A builder of assembly and packing machines needs a small air-driven gripper with two swinging jaws. It picks parts from carriers that leave no room to draw back, so both jaws must swing out of the way and let the gripper approach head-on. The order is a frame contract for 3,000 a year over at least five years. The grippers go into machines already in service, whose fixings, fingers and switches stay.

The builder's own fitters renew the seals at a bench and must not have to reset the jaws. Some halls bar copper-based metals and PTFE, and the air is often damp.

The maker is a small pneumatics works. It uses standard gear cutters only, and no tool may have more than one moving side core. Works cost should stay under €60.

| Need | Target or limit |
|---|---|
| Opening torque, both jaws together, 6 bar | 1.95 N m |
| Part held 30 mm from the pivots, 6 bar, friction 0.2, safety factor two | 0.5 kg |
| Swing of each jaw outward from parallel | at least 80° |
| Grip with jaws parallel | must still press |
| Opening or closing at 6 bar, fingers up to 0.3 kg cm² each, no outside flow control | 0.1 s at most |
| Borne by each jaw at rest without damage | 39 N lengthwise; 3 N m about its pivot; 2 N m sideways |
| Closed size | 120 x 50 x 35 mm |
| Span over open jaws | 100 mm |
| Mass | 300 g |
| Air | 2 to 8 bar, 5 to 60 °C |
| Mounting | two M4, 25 mm apart, from either wide face, with 7 mm centring sleeves |
| Air connections | two M5 |
| Switches | for 8 mm T-slots |
| Fingers | 13.7 mm wide foot, two M4 10.6 mm apart, 3 mm dowel midway |

# The design

**What the brief asks of the air**

1. *Loads.* Holding 0.5 kg with a factor of two and friction of 0.2 takes 0.5 x 9.81 x 2 / (2 x 0.2) = 24.5 N a jaw. At 30 mm that is 1.47 N m of closing torque for both jaws. Opening asks for more, 1.95 N m, so the piston's full face opens and its rod side closes.

2. *Bore: 25 mm.* At 6 bar it pushes 295 N, less about 11 N of estimated seal drag. A 20 mm bore leaves 177 N and needs an 11 mm gear radius. That moves the pivots 6 mm further apart and makes the gripper 50.5 mm wide, over the limit. A 32 mm bore with 2.5 mm walls is 37 mm thick, also over. With 25 mm the body is 30 mm thick.

**Turning one stroke into two equal swings**

3. *A double rack between two pinions.* The alternative is a crank pin on each jaw in a cross slot on the rod. To open with 1.95 N m at the ends of its swing it needs a 9.8 mm crank and a 14 mm stroke. That fits, but it closes with only 1.62 N m where parts are held. A rack at 8 mm radius gives an even (295 - 11) x 8 = 2.27 N m opening and (247 - 11) x 8 = 1.89 N m closing. Like the cranks, it keeps the jaws in step.

4. *Swing: 91° from a 12.7 mm stroke.* The jaws close 2° past parallel. Tooth and journal play can lose about 0.09 / 8 rad = 0.64°, so parallel jaws still press.

5. *Teeth: module 0.8, 20 teeth, a standard hob.* The rack's rows lie back to back, so its core is the thin spot. Module 1 would leave about 1 mm. Module 0.8 with a profile shift of -0.15 leaves 1.74 mm and stays just clear of undercut. At 3 N m one row takes 3,000 / 8 = 375 N. A pinion tooth then sees about 375 / (5.8 x 0.8 x 0.3) = 270 MPa, and the rack's core about 250 MPa in bending and compression. Hence hardened C45 pinions and a hardened stainless 420 rod, which also stands damp air.

**Carrying the jaws without bronze, PTFE or ball bearings**

6. *Plain bearings of oil-filled sintered steel.* Even a thin-section ball bearing of 10 x 19 x 5 mm leaves only 0.5 mm of metal at 19.5 mm between pivots. The thinnest, 15 mm across, fit, but need a ring round them where the pinions enter, and cost more. Bronze and PTFE linings are barred. Mesh force, sideways moment and lengthwise pull put about 200 + 202 + 20 N on one bearing, or 422 / (10 x 3.15) = 13.4 MPa.

7. *One bearing doubles as a lid.* The gear rooms open to one side so that the 17.4 mm pinions can enter. An 18.2 mm bearing cover closes each. Only 1.3 mm of casting parts the two seats, so the covers are at most 0.02 mm tight; the 13 mm bushes opposite are 0.03 mm tight.

8. *Jaws joined by a pressed, knurled shaft.* A keyed joint would pass every length error on to the jaw: 0.1 mm turns it 0.7°. The hollow, hardened C45 shaft cuts its own splines in pinion and cheeks at any angle, so the pinions go in at any tooth and a nest sets the closed angle. If the 7 mm shank took all 3 N m, its shear would be about 64 MPa.

**Stopping, sealing and sensing in 58 mm of body**

9. *Fixed throttles and soft pads.* No outside flow control is allowed. Each airway ends in a 1 mm throttle meant to hold the piston under 0.3 m/s. At that speed the fingers alone carry 2 x 0.5 x 0.00003 x 37.5² = 42 mJ. Polyurethane pads, 3 mm behind the piston and 1.5 mm ahead, take the stops.

10. *An acetal rod flange does four jobs.* It closes the bore, guides the rod, carries two seals and centres the head. The head traps its collar, so it needs no fixing.

11. *A magnet in the piston works the switches.* It sits in two halves under a split acetal wear ring, and 3.25 mm of aluminium parts the bore from each switch slot. There are no cables or hoses inside; the host's hose fittings screw into the M5 ports.

**What 3,000 a year and €60 allow**

- Body, aluminium 6063-T6: extruded, so both switch slots come with the profile and need no milling. Then milled, bored and hard anodised.
- Head, aluminium A380: die-cast with one slide, since 15,000 heads share the die. Only its fitting faces are machined, then it is nickel plated.
- Jaws, aluminium 6061-T6: slices of a profile, milled and hard anodised. One jaw serves both sides.
- Rod, pinions and shafts: turned. The rod's and pinions' teeth are cut, then hardened, and their running diameters ground. The pinions' bores must stay soft enough for the knurls.
- Piston (aluminium 6061-T6) and rod flange: turned, with the fitting diameters in one chucking.
- Bearings: pressed, sintered and sized.
- Side plates, caps, nose plug and wear ring: moulded in acetal, without slides.
- Bought: screws, clocking pin, seals, pads and magnets.

**Assembly, with the jaw angle set last**

1. Put the seals on the rod flange, and magnets, wear ring, seals and rear pad on the piston.
2. Slide flange, front pad and piston onto the rod from its plain end. Fit the piston screw with removable threadlocker.
3. Push this unit into the body and set the clocking pin.
4. Press the bushes into the head, lower it over the rack and tighten four M4 screws to 1.7 N m.
5. Drop in the pinions, press in the covers and push on the side plates.
6. Slide on the jaws. Hold the piston back with 2 bar and the jaws in the nest, and press the shafts through.
7. Fit caps, cap screws and nose plug.

For new seals, the head comes off with rod and piston, and the piston is unscrewed. The fitter keeps the jaws from swinging further inward meanwhile, since the rack's tip could then leave the pinions. Held so, the rack stays in mesh and the jaws keep their setting. The jaws overhang the head screws, so a ball-end key leans in from outside and backs the screws out in turn while the head rises with them.

**Check against the brief**

- Opening torque 1.95 N m: to be tested. It is 2.27 N m before friction; journals at a coefficient of 0.1 take about 0.15, and the teeth take more.
- 0.5 kg held: to be tested. About 1.76 N m is left before tooth losses, against 1.47.
- Swing: met, 89° outward from parallel.
- Grip when parallel: met, 2° in hand against 0.64° of play.
- 0.1 s: to be tested. The throttles aim at 0.08 s for closing. Heavier fingers need flow controls.
- Loads at rest: worked out above for teeth, rack, shaft and bearings; to be tested on the whole jaw. This is strength only: closing air at 8 bar holds 330 x 8 = 2.6 N m, so a larger moment pushes a closed jaw open.
- Closed size: met, 108.8 x 44.5 x 30 mm.
- Open span: met, 88.8 mm.
- Mass: met, about 270 g as a sum by piece.
- Air 2 to 8 bar, 5 to 60 °C: to be tested, at 12 bar for leaks and 2 bar for movement. At 60 °C the head outgrows a cover by about 0.007 mm, yet the loosest pair is only 0.002 mm tight: closer sizes or a bonded fit must be settled before release.
- Mounting: met, two M4 25 mm apart with 7 mm seats in both wide faces. Ports: met, two M5. Fingers: met, a 13.7 mm seat, two M4 10.6 mm apart and a 3 mm hole midway. Switches: the slots suit the 8 mm type, 5.2 mm at the mouth and 6.5 mm inside; whether the magnet trips them has to be tested.
- No copper-based metal or PTFE: met by the materials above; grease and oil must be free of PTFE too.
- Damp air: not shown for the C45 pinions and sintered bearings, which have only grease and oil against rust. They need a damp trial, and stainless grades if it fails.
- Seal change without resetting: met by the layout only if the jaws are held, though slow at the head screws; the model has no clip to hold the jaws yet, and needs one.
- Works cost: not costed yet, which has to be done first. The extruded body, cast head, plain bearings and moulded covers serve it.

The grip is lost with the air, and a part of up to 0.5 kg can then fall on someone at the machine. The instructions therefore call for a piloted non-return valve with a hand bleed in the closing hose wherever someone can get under the part. Before release, the 0.1 s has to be tested with one fitted too, as has the time for which the trapped air holds the part.

Weak spots still to be put to the buyer: a jaw cannot be reset without a press, and its tip can move about 0.14 mm each way along the pivot, across the grip.

design.py (build123d, millimetres) builds the pieces and their assembly, and ends with product, the parts list, where each made piece names the folder of its shop programs. Its other words: bodies: what moves as one, the first standing still; joins: how the copies of a body hold; joints: a tree, each at 0 in the pose drawn; flexible: thin and springy; stops: copies that meet at the end of a range; couples: gears, screws, belts and cables; order: each copy with the way it comes from, and how far; show: about six seconds of the product at work; stands: false if it is held, hung or bolted down; mounted: what a wall, door or bench holds; yearly: how many are made in a year; spec: the ratings, loads, sizes and flows of such a product; drives: what moves each axis; tools: tool points with their payload; tolerances: datums, sizes and fits that matter, by piece.

FILE: design.py
"""Pneumatic radial gripper, size 25: one piston, a double rack, two pinions and two swinging jaws."""

import math

from build123d import *


# Screw threads: nominal size -> pitch, tap drill
M4, M5 = 4, 5
PITCH = {M4: 0.7, M5: 0.8}
TAP_DRILL = {M4: 3.3, M5: 4.2}
DRILL_POINT = 140
M4_CLEAR = 4.5
M4_HEAD_D, M4_HEAD_H, M4_KEY = 7, 4, 3  # ISO 4762
EDGE, FINE_EDGE = 0.3, 0.2  # lead-ins and broken edges
RUN_FIT = 0.04  # play of rod, spigot and collar in their bores
DRAFT = 0.5  # on moulded and die-cast walls, the head's narrow faces among them

# Body
BODY_L, BODY_W, BODY_T = 58, 44.5, 30
BODY_R = 1
SLOT_MOUTH, SLOT_LIP = 5.2, 2.2  # slot for 8 mm T-slot proximity switches
SLOT_W, SLOT_DEPTH, SLOT_R = 6.5, 6.5, 0.5  # inside of the slot, and its twin in the opposite face
BORE_D, BORE_DEPTH, BORE_RA = 25, 46, 0.4  # the piston seal's track, and its roughness in microns before the coat
MOUTH_D, RAMP = 26.4, 20  # lead-in of the bore, wider than both fitted seals, and its angle
RELIEF_D, RELIEF_W = 26.2, 1.2  # ramped groove that keeps the piston seal off the front airway as it goes in
COLLAR_D, COLLAR_T = 27.5, 2
PORTS, PORT_OFFSET, PORT_SINK = (18.5, 43.5), 9.5, 5.7  # M5 air ports: the front one closes, the rear one opens
PORT_THREAD, PORT_DRILLED, AIRWAY_D, AIRWAY_DEPTH = 6, 7.5, 2, 10.5
THROTTLE_D, THROTTLE_DEPTH = 1, 16  # each airway ends in a fixed throttle, which holds the piston under 0.3 m/s at 6 bar
MOUNT_PITCH, MOUNT_FROM_REAR = 25, 7.5
SLEEVE_D, SLEEVE_DEPTH = 7, 1.6  # seats for ZBH-7 centring sleeves
MOUNT_THREAD = 12
M4_SINK = 4.5
SCREW_PITCH = (36.5, 22)
SCREW_L, SCREW_THREAD, SCREW_DRILLED = 10, 10, 12.5
PIN_D, PIN_L, PIN_PLAY, PIN_AT = 2, 6, 0.05, (14.3, 7)  # ISO 2338 pin that clocks the head on the body
PIN_IN_BODY, PIN_IN_HEAD, REAM_STOCK, REAM_ROOM = 3.6, 2.7, 0.2, 0.7

# Head
FLANGE_T, SCREW_SEAT, RECESS_R = 6.5, 2, 3.75
TOWER_T, TOWER_H, NOSE_W, NOSE_R = 11, 30.5, 9, 6
PIVOT_H, PIVOT_PITCH = 16, 19.5
TOWER_R = (BODY_W - PIVOT_PITCH) / 2
PIVOTS = [(PIVOT_H, PIVOT_PITCH / 2), (PIVOT_H, -PIVOT_PITCH / 2)]
FLANGE_DRAFT = 2  # on the flange's wide faces
CAST_WALL, CAST_R, POCKET_DEPTH, CORE_DRAFT = 2.5, 0.8, 4.3, 4
FEED_RIB = 10  # width of the rib through which the melt reaches the boss and the tower
GEAR_BORE, GEAR_ROOM = 17.6, 6.2  # diameter and width
SIDE_WALL = (TOWER_T - GEAR_ROOM) / 2
SPIGOT_D, SPIGOT_L = 14, 1.5
SPIGOT_SEAT, ROD_ROOM_D, ROD_ROOM_DEPTH = 2, 10.5, 4
WAY_D, WAY_MOUTH, WAY_AT = 7.6, 8, 8  # the rack's way clears its teeth, and from this depth two flats clock it

# Rack and pinions
MODULE, TEETH, SHIFT, PRESSURE_ANGLE, BACKLASH = 0.8, 20, -0.15, 20, 0.03
GEAR_FACE, TOOTH_LEAD, HUB_D, HUB_BORE, HUB_FILLET = 5.8, 0.4, 10, 7.4, 0.5
PITCH_R = MODULE * TEETH / 2
TOOTH_PITCH = math.pi * MODULE
TOOTH_TIP_R = PITCH_R + (1 + SHIFT) * MODULE
RACK_LINE = PIVOT_PITCH / 2 - PITCH_R - SHIFT * MODULE
RACK_D, RACK_W, RACK_GAPS, RACK_FLAT_L, RACK_L = 7, 6, 7, 22, 27
FIRST_GAP, RACK_LEAD = 2.1, 0.8  # from the rack's tip to its first gap, and to the pivots when closed
ROD_D, ROD_LEAD, ROD_THREAD, ROD_DRILLED = 10, 1, 9, 12
SWING = 91
TOE_IN = 2  # degrees past parallel when closed: teeth and journals lose 0.7, so that parallel jaws still press on a part
STROKE = PITCH_R * math.radians(SWING)
MESH_LAG = math.degrees((FIRST_GAP - RACK_LEAD) / PITCH_R)  # from the pitch point back to the tooth that lies in the first gap

# Drive shaft. Its straight knurls of 0.5 pitch stand 0.1 a side above the plain diameters that are drawn
SHANK_D, SHAFT_HEAD_D, KNURL_FIT = 7, 8.5, 0.03  # reamed holes, and by how much the shaft is larger
SHAFT_BORE, SHAFT_LEAD = 5.2, 0.6

# Pivot bearings: oil-filled sintered iron, pressed into the head
BUSH_D, BUSH_FIT = 13, 0.03  # bored seat, and by how much the bush is larger
COVER_D, COVER_FIT = 18.2, 0.02  # the covers' fit is lighter, since only a thin cast web parts their seats
COVER_SEAT_BAND, COVER_BAND = 0.01, 0.008  # how much the seat may be over its size, and the cover under
SEAT_LEAD = 0.1  # depth of the bearings' lead-in
BUSH_PLAY, END_PLAY, THRUST_D = 0.03, 0.12, 15  # play of the journals, and of the fork over the thrust collars

# Piston, from its front face
PISTON_L, PISTON_D = 13.5, 24.6
FRONT_BOSS, REAR_BOSS = (18, 2), (16, 0.6)  # diameter and length of the pads' seats: air passes round them in the end positions
WEAR_AT, WEAR_W, WEAR_ID, WEAR_OD, WEAR_GAP = 5.1, 4, 22.4, 24.8, 1.5
MAGNET_ID, MAGNET_OD, MAGNET_T = 14, 22.2, 3
SIDE_PLAY = 0.2  # of magnet and wear ring in their grooves
SEAL_AT, SEAL_GROOVE_D, SEAL_GROOVE_W = 10, 18, 2.4  # groove of a 25 x 18 pneumatic piston seal
SEAL_ID, SEAL_OD, SEAL_W = 17.8, 25.7, 2.25  # the free seal
ROD_SOCKET, PISTON_WEB, HEAD_ROOM_D, PISTON_SCREW_L = 4, 5, 8, 12
SCREW_SEAL_D, SCREW_SEAL_DEPTH = 7.2, 0.75
PAD_T, REAR_PAD_T, PAD_GRIP, PAD_SPIGOT_L = 1.5, 3, 0.5, 2.3
BORE_RING, ROD_RING, SCREW_RING = (20.6, 2.4), (10, 2), (5, 1)  # O-rings, bore and cord
PISTON_AT = BORE_DEPTH - REAR_PAD_T - PISTON_L
RACK_TIP_AT = -PIVOT_H - RACK_LEAD
ROD_L = PISTON_AT + ROD_SOCKET - RACK_TIP_AT

# Rod flange, from the body's front face
GLAND_L = PISTON_AT - PAD_T - STROKE
WAIST_D, WAIST_END = 15, 8.7
GLAND_RING_AT, GLAND_GROOVE_D, GLAND_GROOVE_W = 12, 21.2, 3.2
ROD_GROOVE_D, ROD_GROOVE_W = 13.4, 2.6

# Jaw, from its pivot
JAW_L, CHEEK_T, FORK_W, FORK_DEPTH = 34.5, 3.5, 13.7, 13.8
JAW_W = FORK_W + 2 * CHEEK_T
CHEEK_R, BLADE_T, BLEND_R, TIP_R, RAIL_H = 8.75, 7.5, 9, 0.5, 0.8
FORK_LEAD = 0.4  # lead-in round the back of each cheek's inner face
THRUST_T = (FORK_W - END_PLAY - TOWER_T) / 2
FINGER_AT, FINGER_PITCH, DOWEL_D = 24.5, 10.6, 3

# Plates, caps and plug
PLATE_T, PLATE_GAP = 1.2, 0.4
PLATE_GRIP, PLATE_SLIDE = 0.1, 0.6  # both holes grip their collars, and one is this much longer, for heat and pitch error
CAP_D, CAP_T, CAP_R = 18, 1.8, 0.5
CAP_SLOT = (5, 1.1, 1.1)  # length, width, depth
PEG_AT, PEG_D, PEG_L, PEG_HOLE_D, PEG_HOLE_DEPTH = 6.8, 2, 1.5, 2.2, 2  # keys each cap to its cheek
STEM_D, STEM_L, STEM_HOLE, STEM_HOLE_DEPTH, PILOT_L = 5.1, 9, 2, 7.8, 2
CAP_SCREW_D, CAP_SCREW_HEAD, CAP_SCREW_RIM, CAP_RECESS_D = 2.5, 5, 0.2, 5.4
CAP_SCREW_L, CAP_SCREW_PITCH, CAP_SCREW_CLEAR = 20, 1.1, 2.7
PLUG_D, PLUG_PROUD = 9, 0.3
PLUG_SEAT, PLUG_ID, PLUG_WALL, PLUG_PLAY = 6, 7.3, 0.8, 0.1
BARB_D, BARB_L, BARB_LAND, BARB_GROOVE_W = 9.6, 1.05, 0.4, 1.2
PLUG_ARMS, PLUG_SLIT_W, PLUG_SLIT_L = 6, 1, 5.1

# Ratings
WORKING_BAR, MOST_BAR = 6, 8
PISTON_AREA = math.pi * BORE_D**2 / 4
SEAL_DRAG = 11  # N, an estimate for the greased piston and rod seals
CLOSING_TIME = 0.08  # s at 6 bar, which the throttles set
OPENING_TORQUE, JAW_PULL, SWING_MOMENT, SIDE_MOMENT = 1.95, 39, 3, 2

ON_BASE = (Align.CENTER, Align.CENTER, Align.MIN)
HANGING = (Align.CENTER, Align.CENTER, Align.MAX)
SIDES = (1, -1)


def turned(outline):
    """A section through the axis Z from (diameter, z) corners."""
    with BuildSketch(Plane.XZ) as section:
        Polygon(*[(d / 2, z) for d, z in outline], align=None)
    return section.sketch


def drill_tip(d):
    return d / 2 / math.tan(math.radians(DRILL_POINT / 2))


def tapped_hole(size, sink, thread, drilled):
    """The room of a blind tapped hole that goes down from z = 0, with its countersink and drill point."""
    core = TAP_DRILL[size]
    with BuildPart() as hole:
        revolve(turned([(0, 0), (sink, 0), (size, (size - sink) / 2), (size, -thread), (core, -thread),
                        (core, -drilled), (0, -drilled - drill_tip(core))]), Axis.Z)
    return hole.part


def pin_hole(d, depth):
    """The room of a blind reamed hole that goes down from z = 0."""
    pilot, drilled = PIN_D - REAM_STOCK, depth + REAM_ROOM
    with BuildPart() as hole:
        revolve(turned([(0, 0), (d + 2 * FINE_EDGE, 0), (d, -FINE_EDGE), (d, -depth), (pilot, -depth), (pilot, -drilled),
                        (0, -drilled - drill_tip(pilot))]), Axis.Z)
    return hole.part


def sunk_hole(d, sink, length):
    """The room of a through hole about the origin, countersunk at both ends."""
    end, land = length / 2, (length - sink + d) / 2
    with BuildPart() as hole:
        revolve(turned([(0, end), (sink, end), (d, land), (d, -land), (sink, -end), (0, -end)]), Axis.Z)
    return hole.part


def ramp_length(d):
    """How far a seal's ramp runs along the bore from this diameter."""
    return (d - BORE_D) / 2 / math.tan(math.radians(RAMP))


def bore_outline():
    """(diameter, z) from the body's front face: the collar's seat, the lead-in, the relief at the front airway and the cylinder."""
    start, end = PORTS[0] - RELIEF_W / 2, PORTS[0] + RELIEF_W / 2
    return [(COLLAR_D + 2 * EDGE, 0), (COLLAR_D, EDGE), (COLLAR_D, COLLAR_T), (MOUTH_D, COLLAR_T), (BORE_D, COLLAR_T + ramp_length(MOUTH_D)),
            (BORE_D, start - ramp_length(RELIEF_D)), (RELIEF_D, start), (RELIEF_D, end), (BORE_D, end + ramp_length(RELIEF_D)), (BORE_D, BORE_DEPTH)]


def body_section():
    """The extruded section: a rounded rectangle with a switch slot in each narrow face."""
    with BuildSketch() as section:
        RectangleRounded(BODY_W, BODY_T, BODY_R)
        add(switch_slots(), mode=Mode.SUBTRACT)
    return section.sketch


def switch_slots():
    with BuildSketch() as slots:
        with GridLocations(BODY_W - SLOT_DEPTH - SLOT_LIP, 0, 2, 1):
            RectangleRounded(SLOT_DEPTH - SLOT_LIP, SLOT_W, SLOT_R)
        with GridLocations(BODY_W, 0, 2, 1):
            Rectangle(2 * (SLOT_LIP + SLOT_R), SLOT_MOUTH)
    return slots.sketch


def make_body():
    """Z runs from the front face to the rear, and the ports face +X."""
    core, mount_z = TAP_DRILL[M4], BODY_L - MOUNT_FROM_REAR
    mount_half = [(SLEEVE_D + 2 * FINE_EDGE, 0), (SLEEVE_D, FINE_EDGE), (SLEEVE_D, SLEEVE_DEPTH), (M4_SINK, SLEEVE_DEPTH),
                  (M4, SLEEVE_DEPTH + (M4_SINK - M4) / 2), (M4, MOUNT_THREAD), (core, MOUNT_THREAD)]
    with BuildPart() as mounting_hole:
        revolve(turned([(0, 0), *mount_half, *[(d, BODY_T - z) for d, z in reversed(mount_half)], (0, BODY_T)]), Axis.Z)
    screw_hole = tapped_hole(M4, M4_SINK, SCREW_THREAD, SCREW_DRILLED)
    port, pin_seat = tapped_hole(M5, PORT_SINK, PORT_THREAD, PORT_DRILLED), pin_hole(PIN_D, PIN_IN_BODY)
    with BuildPart() as airway:
        revolve(turned([(0, 0), (AIRWAY_D, 0), (AIRWAY_D, -AIRWAY_DEPTH), (THROTTLE_D, -AIRWAY_DEPTH - drill_tip(AIRWAY_D - THROTTLE_D)),
                        (THROTTLE_D, -THROTTLE_DEPTH), (0, -THROTTLE_DEPTH)]), Axis.Z)
    with BuildPart() as body:
        with BuildSketch():
            RectangleRounded(BODY_W, BODY_T, BODY_R)
        extrude(amount=BODY_L)
        chamfer(body.edges().filter_by(Plane.XY), FINE_EDGE)
        extrude(switch_slots(), BODY_L, mode=Mode.SUBTRACT)
        # Blind cylinder bore with the seat of the rod flange
        revolve(turned([(0, 0), *bore_outline(), (0, BORE_DEPTH)]), Axis.Z, mode=Mode.SUBTRACT)
        with Locations(Rot(180, 0, 0)), GridLocations(*SCREW_PITCH, 2, 2):
            add(screw_hole, mode=Mode.SUBTRACT)
        with Locations(Rot(180, 0, 0)), Locations(PIN_AT):
            add(pin_seat, mode=Mode.SUBTRACT)
        with Locations(*[Location((BODY_W / 2, -PORT_OFFSET, z), (0, 90, 0)) for z in PORTS]):
            add(port, mode=Mode.SUBTRACT)
            add(airway.part, mode=Mode.SUBTRACT)
        with Locations(*[Location((side * MOUNT_PITCH / 2, BODY_T / 2, mount_z), (90, 0, 0)) for side in SIDES]):
            add(mounting_hole.part, mode=Mode.SUBTRACT)
    return body.part


def tower_outline(foot, taper=0.0):
    """Tower and side plates from x = foot: round about each pivot, then straight up to the flat nose."""
    lean = math.tan(math.radians(taper))
    radius, reach = TOWER_R - PIVOT_H * lean, Vector(TOWER_H - PIVOT_H, (NOSE_W - PIVOT_PITCH) / 2)
    slope = math.atan2(reach.Y, reach.X) + math.acos(radius / reach.length)
    crest = (PIVOT_H, PIVOT_PITCH / 2 + radius)
    shoulder = (PIVOT_H + radius * math.cos(slope), PIVOT_PITCH / 2 + radius * math.sin(slope))
    with BuildSketch() as outline:
        with BuildLine():
            Polyline((foot, 0), (foot, BODY_W / 2 - foot * lean), crest)
            RadiusArc(crest, shoulder, radius)
            Polyline(shoulder, (TOWER_H, NOSE_W / 2), (TOWER_H, 0), (foot, 0))
        make_face()
        mirror(about=Plane.XZ)
        fillet(outline.vertices().group_by(Axis.X)[-1], NOSE_R)
    return outline.sketch


def head_flange(stock=0.0):
    """The flange as it is cast: corner recesses and stock on its front, and a pocket round the spigot's boss in its back."""
    with BuildPart() as pocket:
        with BuildSketch(Plane.YZ) as cross:
            Rectangle(BODY_W - 2 * CAST_WALL, SCREW_PITCH[1] - 2 * (RECESS_R + CAST_WALL))
            Rectangle(SCREW_PITCH[0] - 2 * (RECESS_R + CAST_WALL), BODY_T - 2 * CAST_WALL)
            Rectangle(FEED_RIB, BODY_T, align=(Align.CENTER, Align.MAX), mode=Mode.SUBTRACT)
            fillet(cross.vertices(), 2 * CAST_R)
        extrude(amount=POCKET_DEPTH, taper=CORE_DRAFT)
        with BuildSketch(Plane.YZ):
            Circle(SPIGOT_D / 2 + CAST_WALL)
        extrude(amount=FLANGE_T, taper=-CORE_DRAFT, mode=Mode.SUBTRACT)
        fillet(pocket.edges().group_by(Axis.X)[-1], CAST_R)
    with BuildPart() as flange:
        Box(FLANGE_T + stock, BODY_W, BODY_T, align=(Align.MIN, Align.CENTER, Align.CENTER))
        draft(flange.faces().filter_by(Axis.Y), Plane.YZ, DRAFT)
        draft(flange.faces().filter_by(Axis.Z), Plane.YZ, FLANGE_DRAFT)
        fillet(flange.edges().sort_by(SortBy.LENGTH)[:4], BODY_R)
        with BuildSketch(Plane.YZ.offset(SCREW_SEAT)):
            with GridLocations(*[pitch + BODY_T / 2 - 2 * RECESS_R for pitch in SCREW_PITCH], 2, 2):
                RectangleRounded(BODY_T / 2, BODY_T / 2, RECESS_R)
        extrude(amount=FLANGE_T, taper=-FLANGE_DRAFT / 2, mode=Mode.SUBTRACT)
        with BuildSketch(Plane.YZ):
            with GridLocations(*SCREW_PITCH, 2, 2):
                Circle(M4_CLEAR / 2)
        extrude(amount=SCREW_SEAT, mode=Mode.SUBTRACT)
        add(pocket.part, mode=Mode.SUBTRACT)
    return flange.part


def rack_way():
    """The broached section of the rack's way, with Y along the pivots."""
    with BuildSketch() as section:
        Circle(WAY_D / 2)
        Rectangle(WAY_D + 1, GEAR_ROOM, mode=Mode.INTERSECT)
    return section.sketch


def make_head():
    """X runs from the joint face to the nose, and Z along the pivots. The gear rooms open toward +Z."""
    flange, way, pin_seat = head_flange(), rack_way(), pin_hole(PIN_D + PIN_PLAY, PIN_IN_HEAD)
    side, wall, floor = TOWER_T / 2, GEAR_ROOM / 2, TOWER_H - PLUG_SEAT
    with BuildPart() as gear_room:
        revolve(turned([(0, side), (COVER_D + 2 * FINE_EDGE, side), (COVER_D, side - FINE_EDGE), (COVER_D, wall), (GEAR_BORE, wall),
                        (GEAR_BORE, -wall), (BUSH_D, -wall), (BUSH_D, FINE_EDGE - side), (BUSH_D + 2 * FINE_EDGE, -side), (0, -side)]), Axis.Z)
    with BuildPart() as end_seats:
        revolve(turned([(0, 0), (SPIGOT_D + 2 * EDGE, 0), (SPIGOT_D, EDGE), (SPIGOT_D, SPIGOT_SEAT), (ROD_ROOM_D, SPIGOT_SEAT),
                        (ROD_ROOM_D, ROD_ROOM_DEPTH), (WAY_MOUTH, ROD_ROOM_DEPTH), (WAY_MOUTH, WAY_AT), (0, WAY_AT + WAY_MOUTH / 2)]), Axis.Z)
        revolve(turned([(0, floor), (BARB_D, floor), (BARB_D, floor + BARB_GROOVE_W), (PLUG_D, floor + BARB_GROOVE_W),
                        (PLUG_D, TOWER_H), (0, TOWER_H)]), Axis.Z)
    with BuildPart() as head:
        add(flange)
        chamfer(head.faces().sort_by(Axis.X)[0].outer_wire().edges(), FINE_EDGE)
        chamfer(head.edges().group_by(Axis.X)[-1].sort_by(Axis.Y)[1:-1], EDGE)
        extrude(tower_outline(FLANGE_T, DRAFT), side, both=True)
        with Locations(*PIVOTS):
            add(gear_room.part, mode=Mode.SUBTRACT)
        add(end_seats.part, rotation=(0, 90, 0), mode=Mode.SUBTRACT)
        extrude(Plane.YZ * way, TOWER_H, dir=(1, 0, 0), mode=Mode.SUBTRACT)
        with Locations(Location((0, *PIN_AT), (0, -90, 0))):
            add(pin_seat, mode=Mode.SUBTRACT)
    return head.part


def bearing_outlines(seat_d, fit):
    """(diameter, z) along the outside and the bore of a pivot bearing, from its inner end. Z = 0 is the tower's side."""
    d = seat_d + fit
    outside = [(d - 2 * SEAT_LEAD, -SIDE_WALL), (d, EDGE - SIDE_WALL), (d, 0), (THRUST_D, 0), (THRUST_D, THRUST_T - EDGE), (THRUST_D - 2 * EDGE, THRUST_T)]
    return outside, [(HUB_D + 2 * EDGE, -SIDE_WALL), (HUB_D, EDGE - SIDE_WALL), (HUB_D, THRUST_T - FINE_EDGE), (HUB_D + 2 * FINE_EDGE, THRUST_T)]


def pivot_bearing(seat_d, fit):
    """A ring that is pressed into its seat; its collar carries the side plate and is the cheek's thrust face."""
    outside, bore = bearing_outlines(seat_d, fit)
    with BuildPart() as bearing:
        revolve(turned([*outside, *reversed(bore)]), Axis.Z)
    return bearing.part


def make_pivot_bush():
    """Sits in the gear room's back wall, and stops on its collar."""
    return pivot_bearing(BUSH_D, BUSH_FIT)


def make_bearing_cover():
    """Closes the gear room behind the pinion, and stops on the room's step."""
    return pivot_bearing(COVER_D, COVER_FIT)


def jaw_blend():
    """Where the blend leaves the blade's inner face, and the point at which it meets the cheek."""
    y, apart = CHEEK_R - BLADE_T - BLEND_R, CHEEK_R + BLEND_R
    centre = Vector(math.sqrt(apart**2 - y**2), y)
    return centre.X, centre * (CHEEK_R / apart)


def jaw_outline():
    """The extruded section: a round cheek that blends into the blade."""
    inner, (blend_x, meet) = CHEEK_R - BLADE_T, jaw_blend()
    with BuildSketch() as outline:
        with BuildLine():
            Polyline((blend_x, inner), (JAW_L, inner), (JAW_L, CHEEK_R), (0, CHEEK_R))
            ThreePointArc((0, CHEEK_R), (-CHEEK_R, 0), meet)
            RadiusArc(meet, (blend_x, inner), BLEND_R)
        make_face()
        fillet(outline.vertices().group_by(Axis.X)[-1], TIP_R)
    return outline.sketch


def make_jaw():
    """X runs from the pivot to the tip, Y outward, and Z along the pivot. The drive shaft enters from +Z."""
    blade_y, web = CHEEK_R - BLADE_T / 2, BLADE_T - 2 * RAIL_H
    finger_thread, dowel_hole = sunk_hole(M4, M4_SINK, web), sunk_hole(DOWEL_D, M4_SINK, web)
    side, inner, sink = JAW_W / 2, FORK_W / 2, SHANK_D + 2 * EDGE
    with BuildPart() as drive_hole:
        revolve(turned([(0, side), (SHAFT_HEAD_D + 2 * EDGE, side), (SHAFT_HEAD_D, side - EDGE), (SHAFT_HEAD_D, -inner), (sink, -inner),
                        (SHANK_D, -inner - EDGE), (SHANK_D, EDGE - side), (sink, -side), (0, -side)]), Axis.Z)
    with BuildPart() as fork_lead:
        with BuildSketch(Plane.YZ):
            Polygon(*[(r, way * z) for way in SIDES for r, z in ((CHEEK_R - FORK_LEAD, inner), (CHEEK_R + EDGE, inner + FORK_LEAD + EDGE))[::way]],
                    align=None)
        revolve(axis=Axis.Z, revolution_arc=180)
    with BuildPart() as jaw:
        extrude(jaw_outline(), JAW_W / 2, both=True)
        chamfer(jaw.edges().filter_by(Plane.XY), FINE_EDGE)
        # The fork, and a finger seat of the same width in both faces of the blade
        with BuildSketch():
            Rectangle(3 * JAW_L, 3 * CHEEK_R)
            with Locations((FORK_DEPTH, blade_y)):
                Rectangle(JAW_L, web, align=(Align.MIN, Align.CENTER), mode=Mode.SUBTRACT)
        extrude(amount=FORK_W / 2, both=True, mode=Mode.SUBTRACT)
        with Locations(Location((FINGER_AT, blade_y, 0), (90, 0, 0))):
            add(dowel_hole, mode=Mode.SUBTRACT)
            with GridLocations(FINGER_PITCH, 0, 2, 1):
                add(finger_thread, mode=Mode.SUBTRACT)
        add([drive_hole.part, fork_lead.part], mode=Mode.SUBTRACT)
        with Locations(Location((PEG_AT, 0, JAW_W / 2)), Location((PEG_AT, 0, -JAW_W / 2), (180, 0, 0))):
            Cylinder(PEG_HOLE_D / 2, PEG_HOLE_DEPTH, align=HANGING, mode=Mode.SUBTRACT)
    return jaw.part


def gear_outline():
    """Involute teeth, the first on +X."""
    alpha = math.radians(PRESSURE_ANGLE)
    base_r, tip_r, root_r = PITCH_R * math.cos(alpha), TOOTH_TIP_R, TOOTH_TIP_R - 2.25 * MODULE
    at_base = (TOOTH_PITCH / 2 + 2 * SHIFT * MODULE * math.tan(alpha) - BACKLASH) / (2 * PITCH_R) + math.tan(alpha) - alpha
    rolls = [math.sqrt((tip_r / base_r) ** 2 - 1) * k / 5 for k in range(6)]
    flank = [(base_r * math.hypot(1, roll), at_base - roll + math.atan(roll)) for roll in rolls]
    step = 2 * math.pi / TEETH

    def polar(r, angle):
        return r * math.cos(angle), r * math.sin(angle)

    with BuildSketch() as outline:
        with BuildLine():
            for mid in (k * step for k in range(TEETH)):
                up, down = ([polar(r, mid + side * half) for r, half in flank] for side in (-1, 1))
                Line(polar(root_r, mid - at_base), up[0])
                Spline(*up)
                ThreePointArc(up[-1], polar(tip_r, mid), down[-1])
                Spline(*down)
                Line(down[0], polar(root_r, mid + at_base))
                ThreePointArc(polar(root_r, mid + at_base), polar(root_r, mid + step / 2), polar(root_r, mid + step - at_base))
        make_face()
    return outline.sketch


def pinion_outline(stock=0.0):
    """(diameter, z) from one end to the tip circle; stock is left on the ground journal."""
    journal, tip_d, end, face = HUB_D - BUSH_PLAY, 2 * TOOTH_TIP_R, FORK_W / 2, GEAR_FACE / 2
    return [(journal - 2 * EDGE, end), (journal + 2 * stock, end - EDGE - stock), (journal + 2 * stock, face),
            (tip_d - 2 * TOOTH_LEAD, face), (tip_d, face - TOOTH_LEAD)]


def make_pinion():
    """Chamfered teeth between two journals that reach the cheeks. The shaft bites only under the teeth, so the journals keep their size."""
    end, face, tips = FORK_W / 2, GEAR_FACE / 2, pinion_outline()[-1]
    bore = [(SHANK_D, face - drill_tip(HUB_BORE - SHANK_D)), (HUB_BORE, face), (HUB_BORE, end - FINE_EDGE), (HUB_BORE + 2 * FINE_EDGE, end)]
    half = [*bore, *pinion_outline(), (tips[0] + 2 * EDGE, tips[1] - EDGE)]
    section = turned([*half, *[(d, -z) for d, z in reversed(half)]]).face()
    roots = section.vertices().filter_by(lambda v: math.isclose(abs(v.Z), face) and math.isclose(2 * v.X, HUB_D - BUSH_PLAY))
    with BuildPart() as pinion:
        extrude(gear_outline(), face, both=True)
        Cylinder(HUB_D / 2 + 2 * HUB_FILLET, FORK_W)
        revolve(section.fillet_2d(HUB_FILLET, roots), Axis.Z, mode=Mode.INTERSECT)
    return pinion.part


def shaft_outline():
    """(diameter, z) from the leading end: the shank, a shoulder that stops on the pinion, and the head."""
    shank, head, end, shoulder = SHANK_D + KNURL_FIT, SHAFT_HEAD_D + KNURL_FIT, JAW_W / 2, FORK_W / 2
    return [(shank - 2 * FINE_EDGE, -end), (shank, SHAFT_LEAD - end), (shank, shoulder), (head - 2 * FINE_EDGE, shoulder),
            (head, shoulder + FINE_EDGE), (head, end)]


def make_drive_shaft():
    """A hollow, hardened pin. Its knurled shank cuts its own splines in the pinion and the far cheek, and its knurled head in the near cheek."""
    bore = sunk_hole(SHAFT_BORE, SHAFT_BORE + 2 * FINE_EDGE, JAW_W)
    with BuildPart() as shaft:
        revolve(turned([(0, -JAW_W / 2), *shaft_outline(), (0, JAW_W / 2)]), Axis.Z)
        add(bore, mode=Mode.SUBTRACT)
    return shaft.part


def rod_outline(stock=0.0):
    """(diameter, z) from the rack's tip; stock is left on the ground seal land."""
    rod = ROD_D - RUN_FIT + 2 * stock
    return [(RACK_D - 2 * EDGE, 0), (RACK_D, EDGE), (RACK_D, RACK_L), (ROD_D - RUN_FIT - 2 * EDGE, RACK_L),
            (rod, RACK_L + EDGE + stock), (rod, ROD_L - ROD_LEAD * (1 + stock / EDGE)), (ROD_D - RUN_FIT - 2 * EDGE, ROD_L)]


def make_rack_rod():
    """Z runs from the rack's tip to the piston. The two rows of teeth face +X and -X and touch only the pinions, which centre them."""
    tip, root = RACK_LINE + MODULE, RACK_LINE - 1.25 * MODULE
    at_root, at_tip = (TOOTH_PITCH / 4 + BACKLASH / 2 + (x - RACK_LINE) * math.tan(math.radians(PRESSURE_ANGLE)) for x in (root, tip))
    screw_hole = tapped_hole(M4, M4_SINK, ROD_THREAD, ROD_DRILLED)
    with BuildPart() as rod:
        revolve(turned([(0, 0), *rod_outline(), (0, ROD_L)]), Axis.Z)
        with BuildSketch(Plane.XZ):
            with Locations((tip, 0)):
                Rectangle(RACK_D, RACK_FLAT_L, align=(Align.MIN, Align.MIN))
            with Locations(*[(0, FIRST_GAP + k * TOOTH_PITCH) for k in range(-1, RACK_GAPS)]):
                Polygon((root, -at_root), (tip, -at_tip), (tip, at_tip), (root, at_root), align=None)
            mirror(about=Plane.YZ)
        extrude(amount=RACK_D, both=True, mode=Mode.SUBTRACT)
        with GridLocations(0, RACK_W + RACK_D, 1, 2):
            Box(RACK_D, RACK_D, RACK_FLAT_L, align=ON_BASE, mode=Mode.SUBTRACT)
        with Locations((0, 0, ROD_L)):
            add(screw_hole, mode=Mode.SUBTRACT)
    return rod.part


def groove(outer_d, floor_d, middle, width):
    """The four corners of a square groove, in the order of rising z."""
    return [(outer_d, middle - width / 2), (floor_d, middle - width / 2), (floor_d, middle + width / 2), (outer_d, middle + width / 2)]


def make_piston():
    """Z runs from the front face to the rear, where a spigot of the rod's size carries the rear pad."""
    (front_d, front_l), (rear_d, rear_l) = FRONT_BOSS, REAR_BOSS
    back, seal_floor, screw_seat = PISTON_L - rear_l, ROD_SOCKET + SCREW_SEAL_DEPTH, ROD_SOCKET + PISTON_WEB
    wear, end = groove(PISTON_D, WEAR_ID, WEAR_AT, WEAR_W + SIDE_PLAY), PISTON_L + PAD_SPIGOT_L
    with BuildPart() as piston:
        revolve(turned([(ROD_D + 2 * EDGE, 0), (front_d, 0), (front_d, front_l), (PISTON_D - 2 * EDGE, front_l), (PISTON_D, front_l + EDGE),
                        *wear[:2], *groove(WEAR_ID, MAGNET_ID - SIDE_PLAY, WEAR_AT, MAGNET_T + SIDE_PLAY), *wear[2:],
                        *groove(PISTON_D, SEAL_GROOVE_D, SEAL_AT, SEAL_GROOVE_W),
                        (PISTON_D, back - EDGE), (PISTON_D - 2 * EDGE, back), (rear_d, back), (rear_d, PISTON_L),
                        (ROD_D, PISTON_L), (ROD_D, end - EDGE), (ROD_D - 2 * EDGE, end),
                        (HEAD_ROOM_D, end), (HEAD_ROOM_D, screw_seat), (M4_CLEAR, screw_seat), (M4_CLEAR, seal_floor),
                        (SCREW_SEAL_D, seal_floor), (SCREW_SEAL_D, ROD_SOCKET), (ROD_D, ROD_SOCKET), (ROD_D, EDGE)]), Axis.Z)
    return piston.part


def gland_diameters():
    """Spigot, collar, sealing land and rod guide; acetal takes twice the play of metal at the last two."""
    return SPIGOT_D - RUN_FIT, COLLAR_D - RUN_FIT, BORE_D - 2 * RUN_FIT, ROD_D + RUN_FIT


def make_rod_flange():
    """Closes the bore, guides the rod and centres the head. Z runs from the body's front face to the rear."""
    spigot, collar, land, bore = gland_diameters()
    with BuildPart() as flange:
        revolve(turned([(bore + 2 * EDGE, -SPIGOT_L), (spigot - 2 * EDGE, -SPIGOT_L), (spigot, EDGE - SPIGOT_L), (spigot, 0), (collar, 0),
                        *groove(collar, WAIST_D, (COLLAR_T + WAIST_END) / 2, WAIST_END - COLLAR_T)[:3], (land, WAIST_END),
                        *groove(land, GLAND_GROOVE_D, GLAND_RING_AT, GLAND_GROOVE_W), (land, GLAND_L - EDGE), (land - 2 * EDGE, GLAND_L),
                        (bore + 2 * EDGE, GLAND_L), (bore, GLAND_L - EDGE), *reversed(groove(bore, ROD_GROOVE_D, GLAND_RING_AT, ROD_GROOVE_W)),
                        (bore, EDGE - SPIGOT_L)]), Axis.Z)
    return flange.part


def make_wear_ring():
    """A split guide band that also keeps the magnet halves in their groove."""
    lean = 2 * WEAR_W * math.tan(math.radians(DRAFT))
    with BuildPart() as ring:
        revolve(turned([(WEAR_ID, 0), (WEAR_ID + lean, -WEAR_W), (WEAR_OD - lean, -WEAR_W), (WEAR_OD, 0)]), Axis.Z)
        with BuildSketch(Plane.YZ):
            Polygon((-WEAR_GAP / 2, 0), (-(WEAR_GAP + lean) / 2, -WEAR_W), ((WEAR_GAP + lean) / 2, -WEAR_W), (WEAR_GAP / 2, 0), align=None)
        extrude(amount=-WEAR_OD, mode=Mode.SUBTRACT)
    return ring.part


def plate_blank():
    with BuildPart() as plate:
        extrude(tower_outline(FLANGE_T + PLATE_GAP), PLATE_T, dir=(0, 0, 1))
        fillet(plate.edges().group_by(Axis.Z)[-1], EDGE)
    return plate.part


def make_side_plate():
    """A cover that is pushed onto both thrust collars and lies just below their faces. Z = 0 lies on the tower."""
    blank, hole_d = plate_blank(), THRUST_D - PLATE_GRIP
    with BuildPart() as plate:
        add(blank)
        with BuildSketch():
            with Locations(PIVOTS[0]):
                Circle(hole_d / 2)
            with Locations(PIVOTS[1]):
                SlotCenterToCenter(PLATE_SLIDE, hole_d, rotation=90)
        extrude(amount=PLATE_T, mode=Mode.SUBTRACT)
        chamfer([edge for hole in plate.faces().sort_by(Axis.Z)[0].inner_wires() for edge in hole.edges()], FINE_EDGE)
    return plate.part


def cap_blank(stem_l):
    """A disc on z = 0; below it a stem that enters the drive shaft, and a peg that enters the cheek."""
    with BuildPart() as cap:
        Cylinder(CAP_D / 2, CAP_T, align=ON_BASE)
        fillet(cap.edges().group_by(Axis.Z)[-1], CAP_R)
        with BuildSketch():
            Circle(STEM_D / 2)
        extrude(amount=-stem_l, taper=DRAFT)
        chamfer(cap.edges().group_by(Axis.Z)[0], EDGE)
        with Locations((PEG_AT, 0)):
            Cylinder(PEG_D / 2, PEG_L, align=HANGING)
        chamfer(cap.edges().group_by(Axis.Z)[2], FINE_EDGE)
    return cap.part


def make_slotted_cap():
    """The cap screw bites into its stem, and the peg takes the screw's torque."""
    slot_l, slot_w, slot_depth = CAP_SLOT
    blank = cap_blank(STEM_L)
    with BuildPart() as cap:
        add(blank)
        with BuildSketch(Plane.XY.offset(-STEM_L)):
            Circle(STEM_HOLE / 2)
        extrude(amount=STEM_HOLE_DEPTH, taper=DRAFT, mode=Mode.SUBTRACT)
        with BuildSketch(Plane.XY.offset(CAP_T)):
            RectangleRounded(slot_w, slot_l, FINE_EDGE)
        extrude(amount=-slot_depth, mode=Mode.SUBTRACT)
    return cap.part


def make_screwed_cap():
    blank, seat = cap_blank(PILOT_L), CAP_T - CAP_SCREW_RIM - (CAP_SCREW_HEAD - CAP_SCREW_CLEAR) / 2
    with BuildPart() as cap:
        add(blank)
        revolve(turned([(0, CAP_T), (CAP_RECESS_D, CAP_T), (CAP_SCREW_CLEAR, seat), (CAP_SCREW_CLEAR, -PILOT_L), (0, -PILOT_L)]),
                Axis.Z, mode=Mode.SUBTRACT)
    return cap.part


def plug_envelope():
    """The nose plug's outside: a skirt that ends in a barb with a lead-in."""
    skirt, catch = PLUG_D - PLUG_PLAY, BARB_L - PLUG_SEAT
    top = skirt - 2 * (PLUG_PROUD - catch) * math.tan(math.radians(DRAFT))
    with BuildPart() as envelope:
        revolve(turned([(0, PLUG_PROUD), (top - 2 * FINE_EDGE, PLUG_PROUD), (top, PLUG_PROUD - FINE_EDGE), (skirt, catch), (BARB_D, catch),
                        (BARB_D, catch - BARB_LAND), (skirt - PLUG_PLAY, -PLUG_SEAT), (0, -PLUG_SEAT)]), Axis.Z)
    return envelope.part


def make_nose_plug():
    """A cup with sprung arms that closes the rack's bore and takes its tip at full stroke. Z = 0 is the tower's nose."""
    envelope = plug_envelope()
    with BuildPart() as plug:
        add(envelope)
        with BuildSketch(Plane.XY.offset(PLUG_PROUD - PLUG_WALL)):
            Circle(PLUG_ID / 2)
        extrude(amount=-PLUG_SEAT, taper=-DRAFT, mode=Mode.SUBTRACT)
        with BuildSketch(Plane.XY.offset(PLUG_SLIT_L - PLUG_SEAT)):
            with PolarLocations(PLUG_D / 2, PLUG_ARMS, 180 / PLUG_ARMS):
                Rectangle(PLUG_D / 3, PLUG_SLIT_W)
        extrude(amount=-PLUG_SEAT, taper=-DRAFT, mode=Mode.SUBTRACT)
    return plug.part


def make_socket_screw(length):
    """ISO 4762 M4."""
    with BuildPart() as screw:
        Cylinder(M4_HEAD_D / 2, M4_HEAD_H, align=ON_BASE)
        fillet(screw.edges().group_by(Axis.Z)[-1], 0.4)
        Cylinder(M4 / 2, length, align=HANGING)
        with BuildSketch(Plane.XY.offset(M4_HEAD_H)):
            RegularPolygon(M4_KEY / 2, 6, major_radius=False)
        extrude(amount=-2.2, mode=Mode.SUBTRACT)
    return screw.part


def make_cap_screw():
    """Countersunk screw for plastics, with a cross recess. Z = 0 is the top of its head."""
    neck = -CAP_SCREW_RIM - (CAP_SCREW_HEAD - CAP_SCREW_D) / 2
    with BuildPart() as screw:
        revolve(turned([(0, 0), (CAP_SCREW_HEAD, 0), (CAP_SCREW_HEAD, -CAP_SCREW_RIM), (CAP_SCREW_D, neck),
                        (CAP_SCREW_D, -CAP_SCREW_L), (0, -CAP_SCREW_L)]), Axis.Z)
        for plane in (Plane.XZ, Plane.YZ):
            with BuildSketch(plane):
                Polygon((-1.4, 0), (-0.5, -1.5), (0.5, -1.5), (1.4, 0), align=None)
            extrude(amount=0.35, both=True, mode=Mode.SUBTRACT)
        with BuildSketch():
            RegularPolygon(1.1, 4)
        extrude(amount=-1.5, taper=15, mode=Mode.SUBTRACT)
    return screw.part


def make_o_ring(bore, cord):
    with BuildPart() as ring:
        Torus((bore + cord) / 2, cord / 2)
    return ring.part


def make_piston_seal():
    """A double-acting profile seal, whose waist keeps its drag low."""
    radius = (SEAL_ID + SEAL_OD) / 4
    with BuildPart() as seal:
        with BuildSketch(Plane.XZ), Locations((radius, 0)):
            RectangleRounded((SEAL_OD - SEAL_ID) / 2, SEAL_W, 0.9)
            with GridLocations(0, SEAL_W, 1, 2):
                Circle(0.65, mode=Mode.SUBTRACT)
        revolve(axis=Axis.Z)
    return seal.part


def make_clocking_pin():
    with BuildPart() as pin:
        Cylinder(PIN_D / 2, PIN_L, align=ON_BASE)
        chamfer(pin.edges().filter_by(GeomType.CIRCLE), FINE_EDGE)
    return pin.part


def make_magnet_half():
    with BuildPart() as magnet:
        with BuildSketch():
            Circle(MAGNET_OD / 2)
            Circle(MAGNET_ID / 2, mode=Mode.SUBTRACT)
            split(bisect_by=Plane.YZ.offset(SIDE_PLAY / 2))
        extrude(amount=MAGNET_T / 2, both=True)
    return magnet.part


def make_shock_pad(d, thickness):
    with BuildPart() as pad:
        Cylinder(d / 2, thickness, align=HANGING)
        Hole((ROD_D - PAD_GRIP) / 2)
    return pad.part


AXIS_Z = BODY_W / 2


def on_bore(x, y=0.0, z=0.0, way=1):
    """A place beside or on the cylinder's axis, with Z toward the rear (way = 1) or the nose."""
    return Plane((x, y, AXIS_Z + z), x_dir=(0, 0, 1), z_dir=(way, 0, 0)).location


def on_tower(y, way):
    """The head's frame, with Z toward +Y (way = 1) or -Y."""
    return Plane((0, y, AXIS_Z), x_dir=(-1, 0, 0), z_dir=(0, way, 0)).location


def pivot(side, y=0.0):
    return (-PIVOT_H, y, AXIS_Z + side * PIVOT_PITCH / 2)


def on_pivot(side, y=0.0, way=None, inward=TOE_IN):
    """A place on the upper (side = 1) or lower pivot, with X turned inward from the nose: along the closed jaw, unless an angle is given."""
    toe = math.radians(inward)
    return Plane(pivot(side, y), x_dir=(-math.cos(toe), 0, -side * math.sin(toe)), z_dir=(0, way or side, 0)).location

if __name__ == "__main__":
    jaw, pinion, shaft, plate = make_jaw(), make_pinion(), make_drive_shaft(), make_side_plate()
    slotted_cap, screwed_cap, cap_screw = make_slotted_cap(), make_screwed_cap(), make_cap_screw()
    bush, cover, head_screw, magnet = make_pivot_bush(), make_bearing_cover(), make_socket_screw(SCREW_L), make_magnet_half()
    corners = [(a * SCREW_PITCH[1] / 2, b * SCREW_PITCH[0] / 2) for a in SIDES for b in SIDES]
    assembly = Compound(children=[
        on_bore(0) * make_body(),  # Body-1
        on_bore(0) * make_rod_flange(),  # Rod flange-1
        on_bore(GLAND_RING_AT) * make_o_ring(*BORE_RING),  # Flange O-ring-1
        on_bore(GLAND_RING_AT) * make_o_ring(*ROD_RING),  # Rod seal-1
        on_bore(RACK_TIP_AT) * make_rack_rod(),  # Rack rod-1
        on_bore(PISTON_AT) * make_piston(),  # Piston-1
        on_bore(PISTON_AT) * make_shock_pad(FRONT_BOSS[0], PAD_T),  # Shock pad-1
        on_bore(BORE_DEPTH) * make_shock_pad(REAR_BOSS[0], REAR_PAD_T),  # Rear pad-1
        on_bore(PISTON_AT + SEAL_AT) * make_piston_seal(),  # Piston seal-1
        on_bore(PISTON_AT + ROD_SOCKET + SCREW_SEAL_DEPTH / 2) * make_o_ring(*SCREW_RING),  # Screw seal-1
        on_bore(PISTON_AT + WEAR_AT + WEAR_W / 2) * make_wear_ring(),  # Wear ring-1
        *[on_bore(PISTON_AT + WEAR_AT) * Rot(0, 0, turn) * magnet for turn in (0, 180)],  # Magnet half
        on_bore(PISTON_AT + ROD_SOCKET + PISTON_WEB) * make_socket_screw(PISTON_SCREW_L),  # Piston screw-1
        on_bore(PIN_IN_BODY, PIN_AT[1], PIN_AT[0], -1) * make_clocking_pin(),  # Clocking pin-1
        on_tower(0, 1) * make_head(),  # Head-1
        *[on_bore(-SCREW_SEAT, y, z, -1) * head_screw for y, z in corners],  # Head screw
        on_bore(-TOWER_H, way=-1) * make_nose_plug(),  # Nose plug-1
        *[on_tower(way * TOWER_T / 2, way) * plate for way in SIDES],  # Side plate
        *[on_pivot(side, -TOWER_T / 2, -1) * bush for side in SIDES],  # Pivot bush
        *[on_pivot(side, TOWER_T / 2, 1) * cover for side in SIDES],  # Bearing cover
        *[on_pivot(side, inward=90 + MESH_LAG) * pinion for side in SIDES],  # Pinion
        *[on_pivot(side) * jaw for side in SIDES],  # Jaw
        *[on_pivot(side) * shaft for side in SIDES],  # Drive shaft
        *[on_pivot(side, JAW_W / 2, 1) * slotted_cap for side in SIDES],  # Slotted cap
        *[on_pivot(side, -JAW_W / 2, -1) * screwed_cap for side in SIDES],  # Screwed cap
        *[on_pivot(side, -JAW_W / 2 - CAP_T, -1) * cap_screw for side in SIDES],  # Cap screw
    ])

BLUE = "#1775cc plastic"
FRONT, REAR, NEAR, FAR = [-1, 0, 0], [1, 0, 0], [0, -1, 0], [0, 1, 0]
HEAD_SCREWS = [f"Head screw-{k}" for k in (1, 2, 3, 4)]
JAW_SET = ("Jaw", "Pinion", "Drive shaft", "Slotted cap", "Screwed cap", "Cap screw")
FINGER_SEAT_Z = PIVOT_PITCH / 2 + CHEEK_R - BLADE_T + RAIL_H
FINGER_POINTS = [[-PIVOT_H - FINGER_AT, 0, AXIS_Z + side * FINGER_SEAT_Z] for side in SIDES]
PUSH, MOST_PUSH = (round(PISTON_AREA * bar / 10 - SEAL_DRAG) for bar in (WORKING_BAR, MOST_BAR))


def both(name):
    return [f"{name}-1", f"{name}-2"]


product = {
    "name": "Pneumatic radial two-jaw gripper, size 25",
    "yearly": 3000,
    "pieces": {
        "Body": {"folder": "body", "material": "aluminium 6063-T6", "finish": "anodised aluminium"},
        "Head": {"folder": "head", "material": "aluminium A380", "finish": "nickel"},
        "Jaw": {"folder": "jaw", "material": "aluminium 6061-T6", "finish": "anodised aluminium"},
        "Rack rod": {"folder": "rack_rod", "material": "stainless steel 420", "finish": "stainless steel"},
        "Pinion": {"folder": "pinion", "material": "steel C45", "finish": "steel"},
        "Drive shaft": {"folder": "drive_shaft", "material": "steel C45", "finish": "blackened steel"},
        "Pivot bush": {"folder": "pivot_bush", "material": "sintered steel", "finish": "steel"},
        "Bearing cover": {"folder": "bearing_cover", "material": "sintered steel", "finish": "steel"},
        "Piston": {"folder": "piston", "material": "aluminium 6061-T6", "finish": "aluminium"},
        "Rod flange": {"folder": "rod_flange", "material": "acetal (POM)", "finish": "white plastic"},
        "Wear ring": {"folder": "wear_ring", "material": "acetal (POM)", "finish": "white plastic", "flexible": True},
        "Side plate": {"folder": "side_plate", "material": "acetal (POM)", "finish": BLUE},
        "Slotted cap": {"folder": "slotted_cap", "material": "acetal (POM)", "finish": BLUE},
        "Screwed cap": {"folder": "screwed_cap", "material": "acetal (POM)", "finish": BLUE},
        "Nose plug": {"folder": "nose_plug", "material": "acetal (POM)", "finish": BLUE},
        "Head screw": {"bought": f"ISO4762 M4x{SCREW_L}", "finish": "stainless steel"},
        "Piston screw": {"bought": f"ISO4762 M4x{PISTON_SCREW_L}"},
        "Cap screw": {"bought": f"thread-forming screw for plastics {CAP_SCREW_D} x {CAP_SCREW_L}, countersunk, cross recess", "material": "steel",
                      "finish": "nickel", "grams": 0.6,
                      "threads": [{"male": True, "d": CAP_SCREW_D, "pitch": -CAP_SCREW_PITCH, "from": [0, 0, -2], "to": [0, 0, -CAP_SCREW_L]}]},
        "Clocking pin": {"bought": f"ISO2338 {PIN_D}x{PIN_L}"},
        "Piston seal": {"bought": f"double-acting pneumatic piston seal {BORE_D} x {SEAL_GROOVE_D} x {SEAL_W}", "material": "rubber NBR",
                        "finish": "black rubber", "grams": 0.6},
        "Flange O-ring": {"bought": "ORING {}x{}".format(*BORE_RING), "material": "rubber NBR"},
        "Rod seal": {"bought": "ORING {}x{}".format(*ROD_RING), "material": "rubber NBR"},
        "Screw seal": {"bought": "ORING {}x{}".format(*SCREW_RING), "material": "rubber NBR"},
        "Shock pad": {"bought": "polyurethane buffer washer 9.5 x 18 x 1.5, 90 Shore A", "material": "TPU", "finish": "yellow rubber", "grams": 0.3},
        "Rear pad": {"bought": "polyurethane buffer washer 9.5 x 16 x 3, 90 Shore A", "material": "TPU", "finish": "yellow rubber", "grams": 0.5},
        "Magnet half": {"bought": "bonded ferrite half-ring magnet 22.2 x 14 x 3", "material": "ferrite", "finish": "dark grey plastic", "grams": 1.2},
    },
    "bodies": {
        "housing": ["Body-1", "Head-1"],
        "piston": ["Piston-1", "Rack rod-1", "Piston screw-1", "Piston seal-1", "Screw seal-1", "Wear ring-1", "Shock pad-1", "Rear pad-1",
                   *both("Magnet half")],
        "upper jaw": [f"{name}-1" for name in JAW_SET],
        "lower jaw": [f"{name}-2" for name in JAW_SET],
    },
    # The side plates are also trapped under the cheeks. The head screws are tightened to 1.7 N m.
    "joins": [["Nose plug-1", "Head-1", "snap"],
              *[[name, "Head-1", "press"] for name in both("Pivot bush") + both("Bearing cover")],
              *[[f"Drive shaft-{k}", f"{name}-{k}", "press"] for k in (1, 2) for name in ("Pinion", "Jaw")],
              ["Side plate-1", "Bearing cover-1", "press"], ["Side plate-2", "Pivot bush-2", "press"],
              ["Shock pad-1", "Rack rod-1", "press"], ["Rear pad-1", "Piston-1", "press"],  # the soft pads are stretched on
              ["Piston screw-1", "Rack rod-1", "glue"],  # removable threadlocker
              *[[name, "Body-1", "glue"] for name in HEAD_SCREWS]],  # removable threadlocker
    "joints": [
        {"name": "stroke", "type": "slide", "on": "housing", "moves": "piston", "at": [PISTON_AT, 0, AXIS_Z], "axis": FRONT, "range": [0, STROKE]},
        {"name": "upper swing", "type": "hinge", "on": "housing", "moves": "upper jaw", "at": pivot(1), "axis": FAR, "range": [0, SWING]},
        {"name": "lower swing", "type": "hinge", "on": "housing", "moves": "lower jaw", "at": pivot(-1), "axis": NEAR, "range": [0, SWING]},
    ],
    "stops": [{"joint": "stroke", "at": 0, "between": ["Rear pad-1", "Body-1"]},
              {"joint": "stroke", "at": STROKE, "between": ["Shock pad-1", "Rod flange-1"]}],
    "couples": [{"follows": "upper swing", "drive": "stroke", "ratio": SWING / STROKE, "between": ["Pinion-1", "Rack rod-1"]},
                {"follows": "lower swing", "drive": "stroke", "ratio": SWING / STROKE, "between": ["Pinion-2", "Rack rod-1"]}],
    # Supply: filtered air at 2 to 8 bar from the host's 5/2 valve. It has no electrics: hoses and proximity switches are the user's.
    # The throttles are sized for fingers up to 0.3 kg cm2 a jaw; heavier ones need flow controls in the ports.
    # Rated and peak are the opening push at 6 and 8 bar; the rod side closes with a sixth less
    "drives": [{"joint": "stroke", "by": ["Body-1", "Piston-1"], "rated": PUSH, "peak": MOST_PUSH, "speed": round(STROKE / CLOSING_TIME)}],
    "tools": [{"on": name, "at": at, "payload_kg": 0.5} for name, at in zip(both("Jaw"), FINGER_POINTS)],
    # Seals, teeth, the rack's way and the thrust collars are greased. For new seals, head and piston come out of the body together
    # and the piston is unscrewed from the rod, so the rack stays in mesh and the jaws keep their setting.
    "order": [
        {"put": ["Body-1"]},
        {"group": "flange", "steps": [
            {"put": ["Rod flange-1"]},
            {"put": ["Rod seal-1"], "from": REAR, "travel": 10},
            {"put": ["Flange O-ring-1"], "from": REAR, "travel": 10}]},
        {"group": "piston", "steps": [
            {"put": ["Piston-1"]},
            {"put": ["Magnet half-1"], "from": [0, 0, 1], "travel": 20},
            {"put": ["Magnet half-2"], "from": [0, 0, -1], "travel": 20},
            {"put": ["Wear ring-1"], "from": FRONT, "travel": 12},
            {"put": ["Piston seal-1"], "from": REAR, "travel": 12},
            {"put": ["Rear pad-1"], "from": REAR, "travel": 10},
            {"put": ["Screw seal-1"], "from": FRONT, "travel": 10}]},
        {"group": "cylinder insert", "steps": [
            {"put": ["Rack rod-1"]},
            {"put": ["@flange"], "from": REAR, "travel": 40},
            {"put": ["Shock pad-1"], "from": REAR, "travel": 10},
            {"put": ["@piston"], "from": REAR, "travel": 10},
            {"put": ["Piston screw-1"], "from": REAR, "travel": 25}]},
        {"put": ["@cylinder insert"], "from": FRONT, "travel": 50},
        {"put": ["Clocking pin-1"], "from": FRONT, "travel": 10},
        # The bushes are pressed in on a mandrel that sizes their bores.
        {"group": "head", "steps": [
            {"put": ["Head-1"]},
            {"put": both("Pivot bush"), "from": NEAR, "travel": 15}]},
        {"put": ["@head"], "from": FRONT, "travel": 25},
        {"put": HEAD_SCREWS, "from": FRONT, "travel": 35},
        # The pinions go in at any tooth, and stand in their bushes.
        {"put": both("Pinion"), "from": FAR, "travel": 25},
        {"put": both("Bearing cover"), "from": FAR, "travel": 15},
        {"put": ["Side plate-1"], "from": FAR, "travel": 15},
        {"put": ["Side plate-2"], "from": NEAR, "travel": 15},
        # Air at 2 bar holds the piston on its rear pad, and a nest holds both jaws at their toe-in while the shafts are pressed
        # through against an anvil. That sets the closed angle, whatever the lengths of bore, pad, piston and rod.
        {"put": both("Jaw"), "from": FRONT, "travel": 30},
        {"put": ["Drive shaft-1"], "from": FAR, "travel": 30},
        {"put": ["Drive shaft-2"], "from": NEAR, "travel": 30},
        {"put": both("Slotted cap"), "from": FAR, "travel": 15},
        {"put": both("Screwed cap"), "from": NEAR, "travel": 10},
        {"put": both("Cap screw"), "from": NEAR, "travel": 25},
        {"put": ["Nose plug-1"], "from": FRONT, "travel": 30},
    ],
    "show": [{"move": {"stroke": STROKE}, "seconds": 1.3}, {"move": {"stroke": 0}, "seconds": 1.3}, {"move": {"stroke": 0}, "seconds": 0.6},
             *[{"move": {"stroke": at}, "seconds": 0.7} for at in (STROKE, 0, STROKE, 0)]],
    "stands": False,
    "mounted": ["Body-1"],  # bolted to the host through its two cross holes
    "tolerances": {
        "Body": {"features": [{"at": [BORE_D / 2, 0, z], "size": "H8", "ra": BORE_RA} for z in (GLAND_RING_AT, PISTON_AT)]},
        "Head": {"features": [{"at": [*at, (TOWER_T - SIDE_WALL) / 2], "d": COVER_D, "size": [0, COVER_SEAT_BAND]} for at in PIVOTS]},
        "Bearing cover": {"features": [{"at": [(COVER_D + COVER_FIT) / 2, 0, -SIDE_WALL / 2], "size": [-COVER_BAND, 0]}]},
    },
    "spec": {
        "size": [BODY_L + PIVOT_H + JAW_L, BODY_T, BODY_W],
        "grams": 250,
        "mates": [["Body-1", "M5"], ["Body-1", "M4"], ["Jaw-1", "M4"]],
        "work": [{"drive": "stroke", "by": "fluid", "out": "upper swing", "travel": SWING, "newtons": 1000 * OPENING_TORQUE, "rated": PUSH}],
        "loads": [{"in": "Body-1", "bar": MOST_BAR}, {"joint": "upper swing", "newton_metres": SWING_MOMENT},
                  {"on": "Jaw-1", "newtons": JAW_PULL, "way": FRONT, "at": FINGER_POINTS[0]},
                  {"on": "Jaw-1", "newtons": round(1000 * SIDE_MOMENT / FINGER_AT), "way": FAR, "at": FINGER_POINTS[0]}],
        # Each port fills and empties one closed room, and "out" is a point in that room at its smallest
        "flows": [{"of": "air", "bar": MOST_BAR, "in": [x, PORT_OFFSET, BODY_W - 1], "out": [x, 0, AXIS_Z + BORE_D / 2 - 2],
                   "open": {"stroke": at}, "bore": THROTTLE_D} for x, at in zip(PORTS, (STROKE, 0))],
    },
}
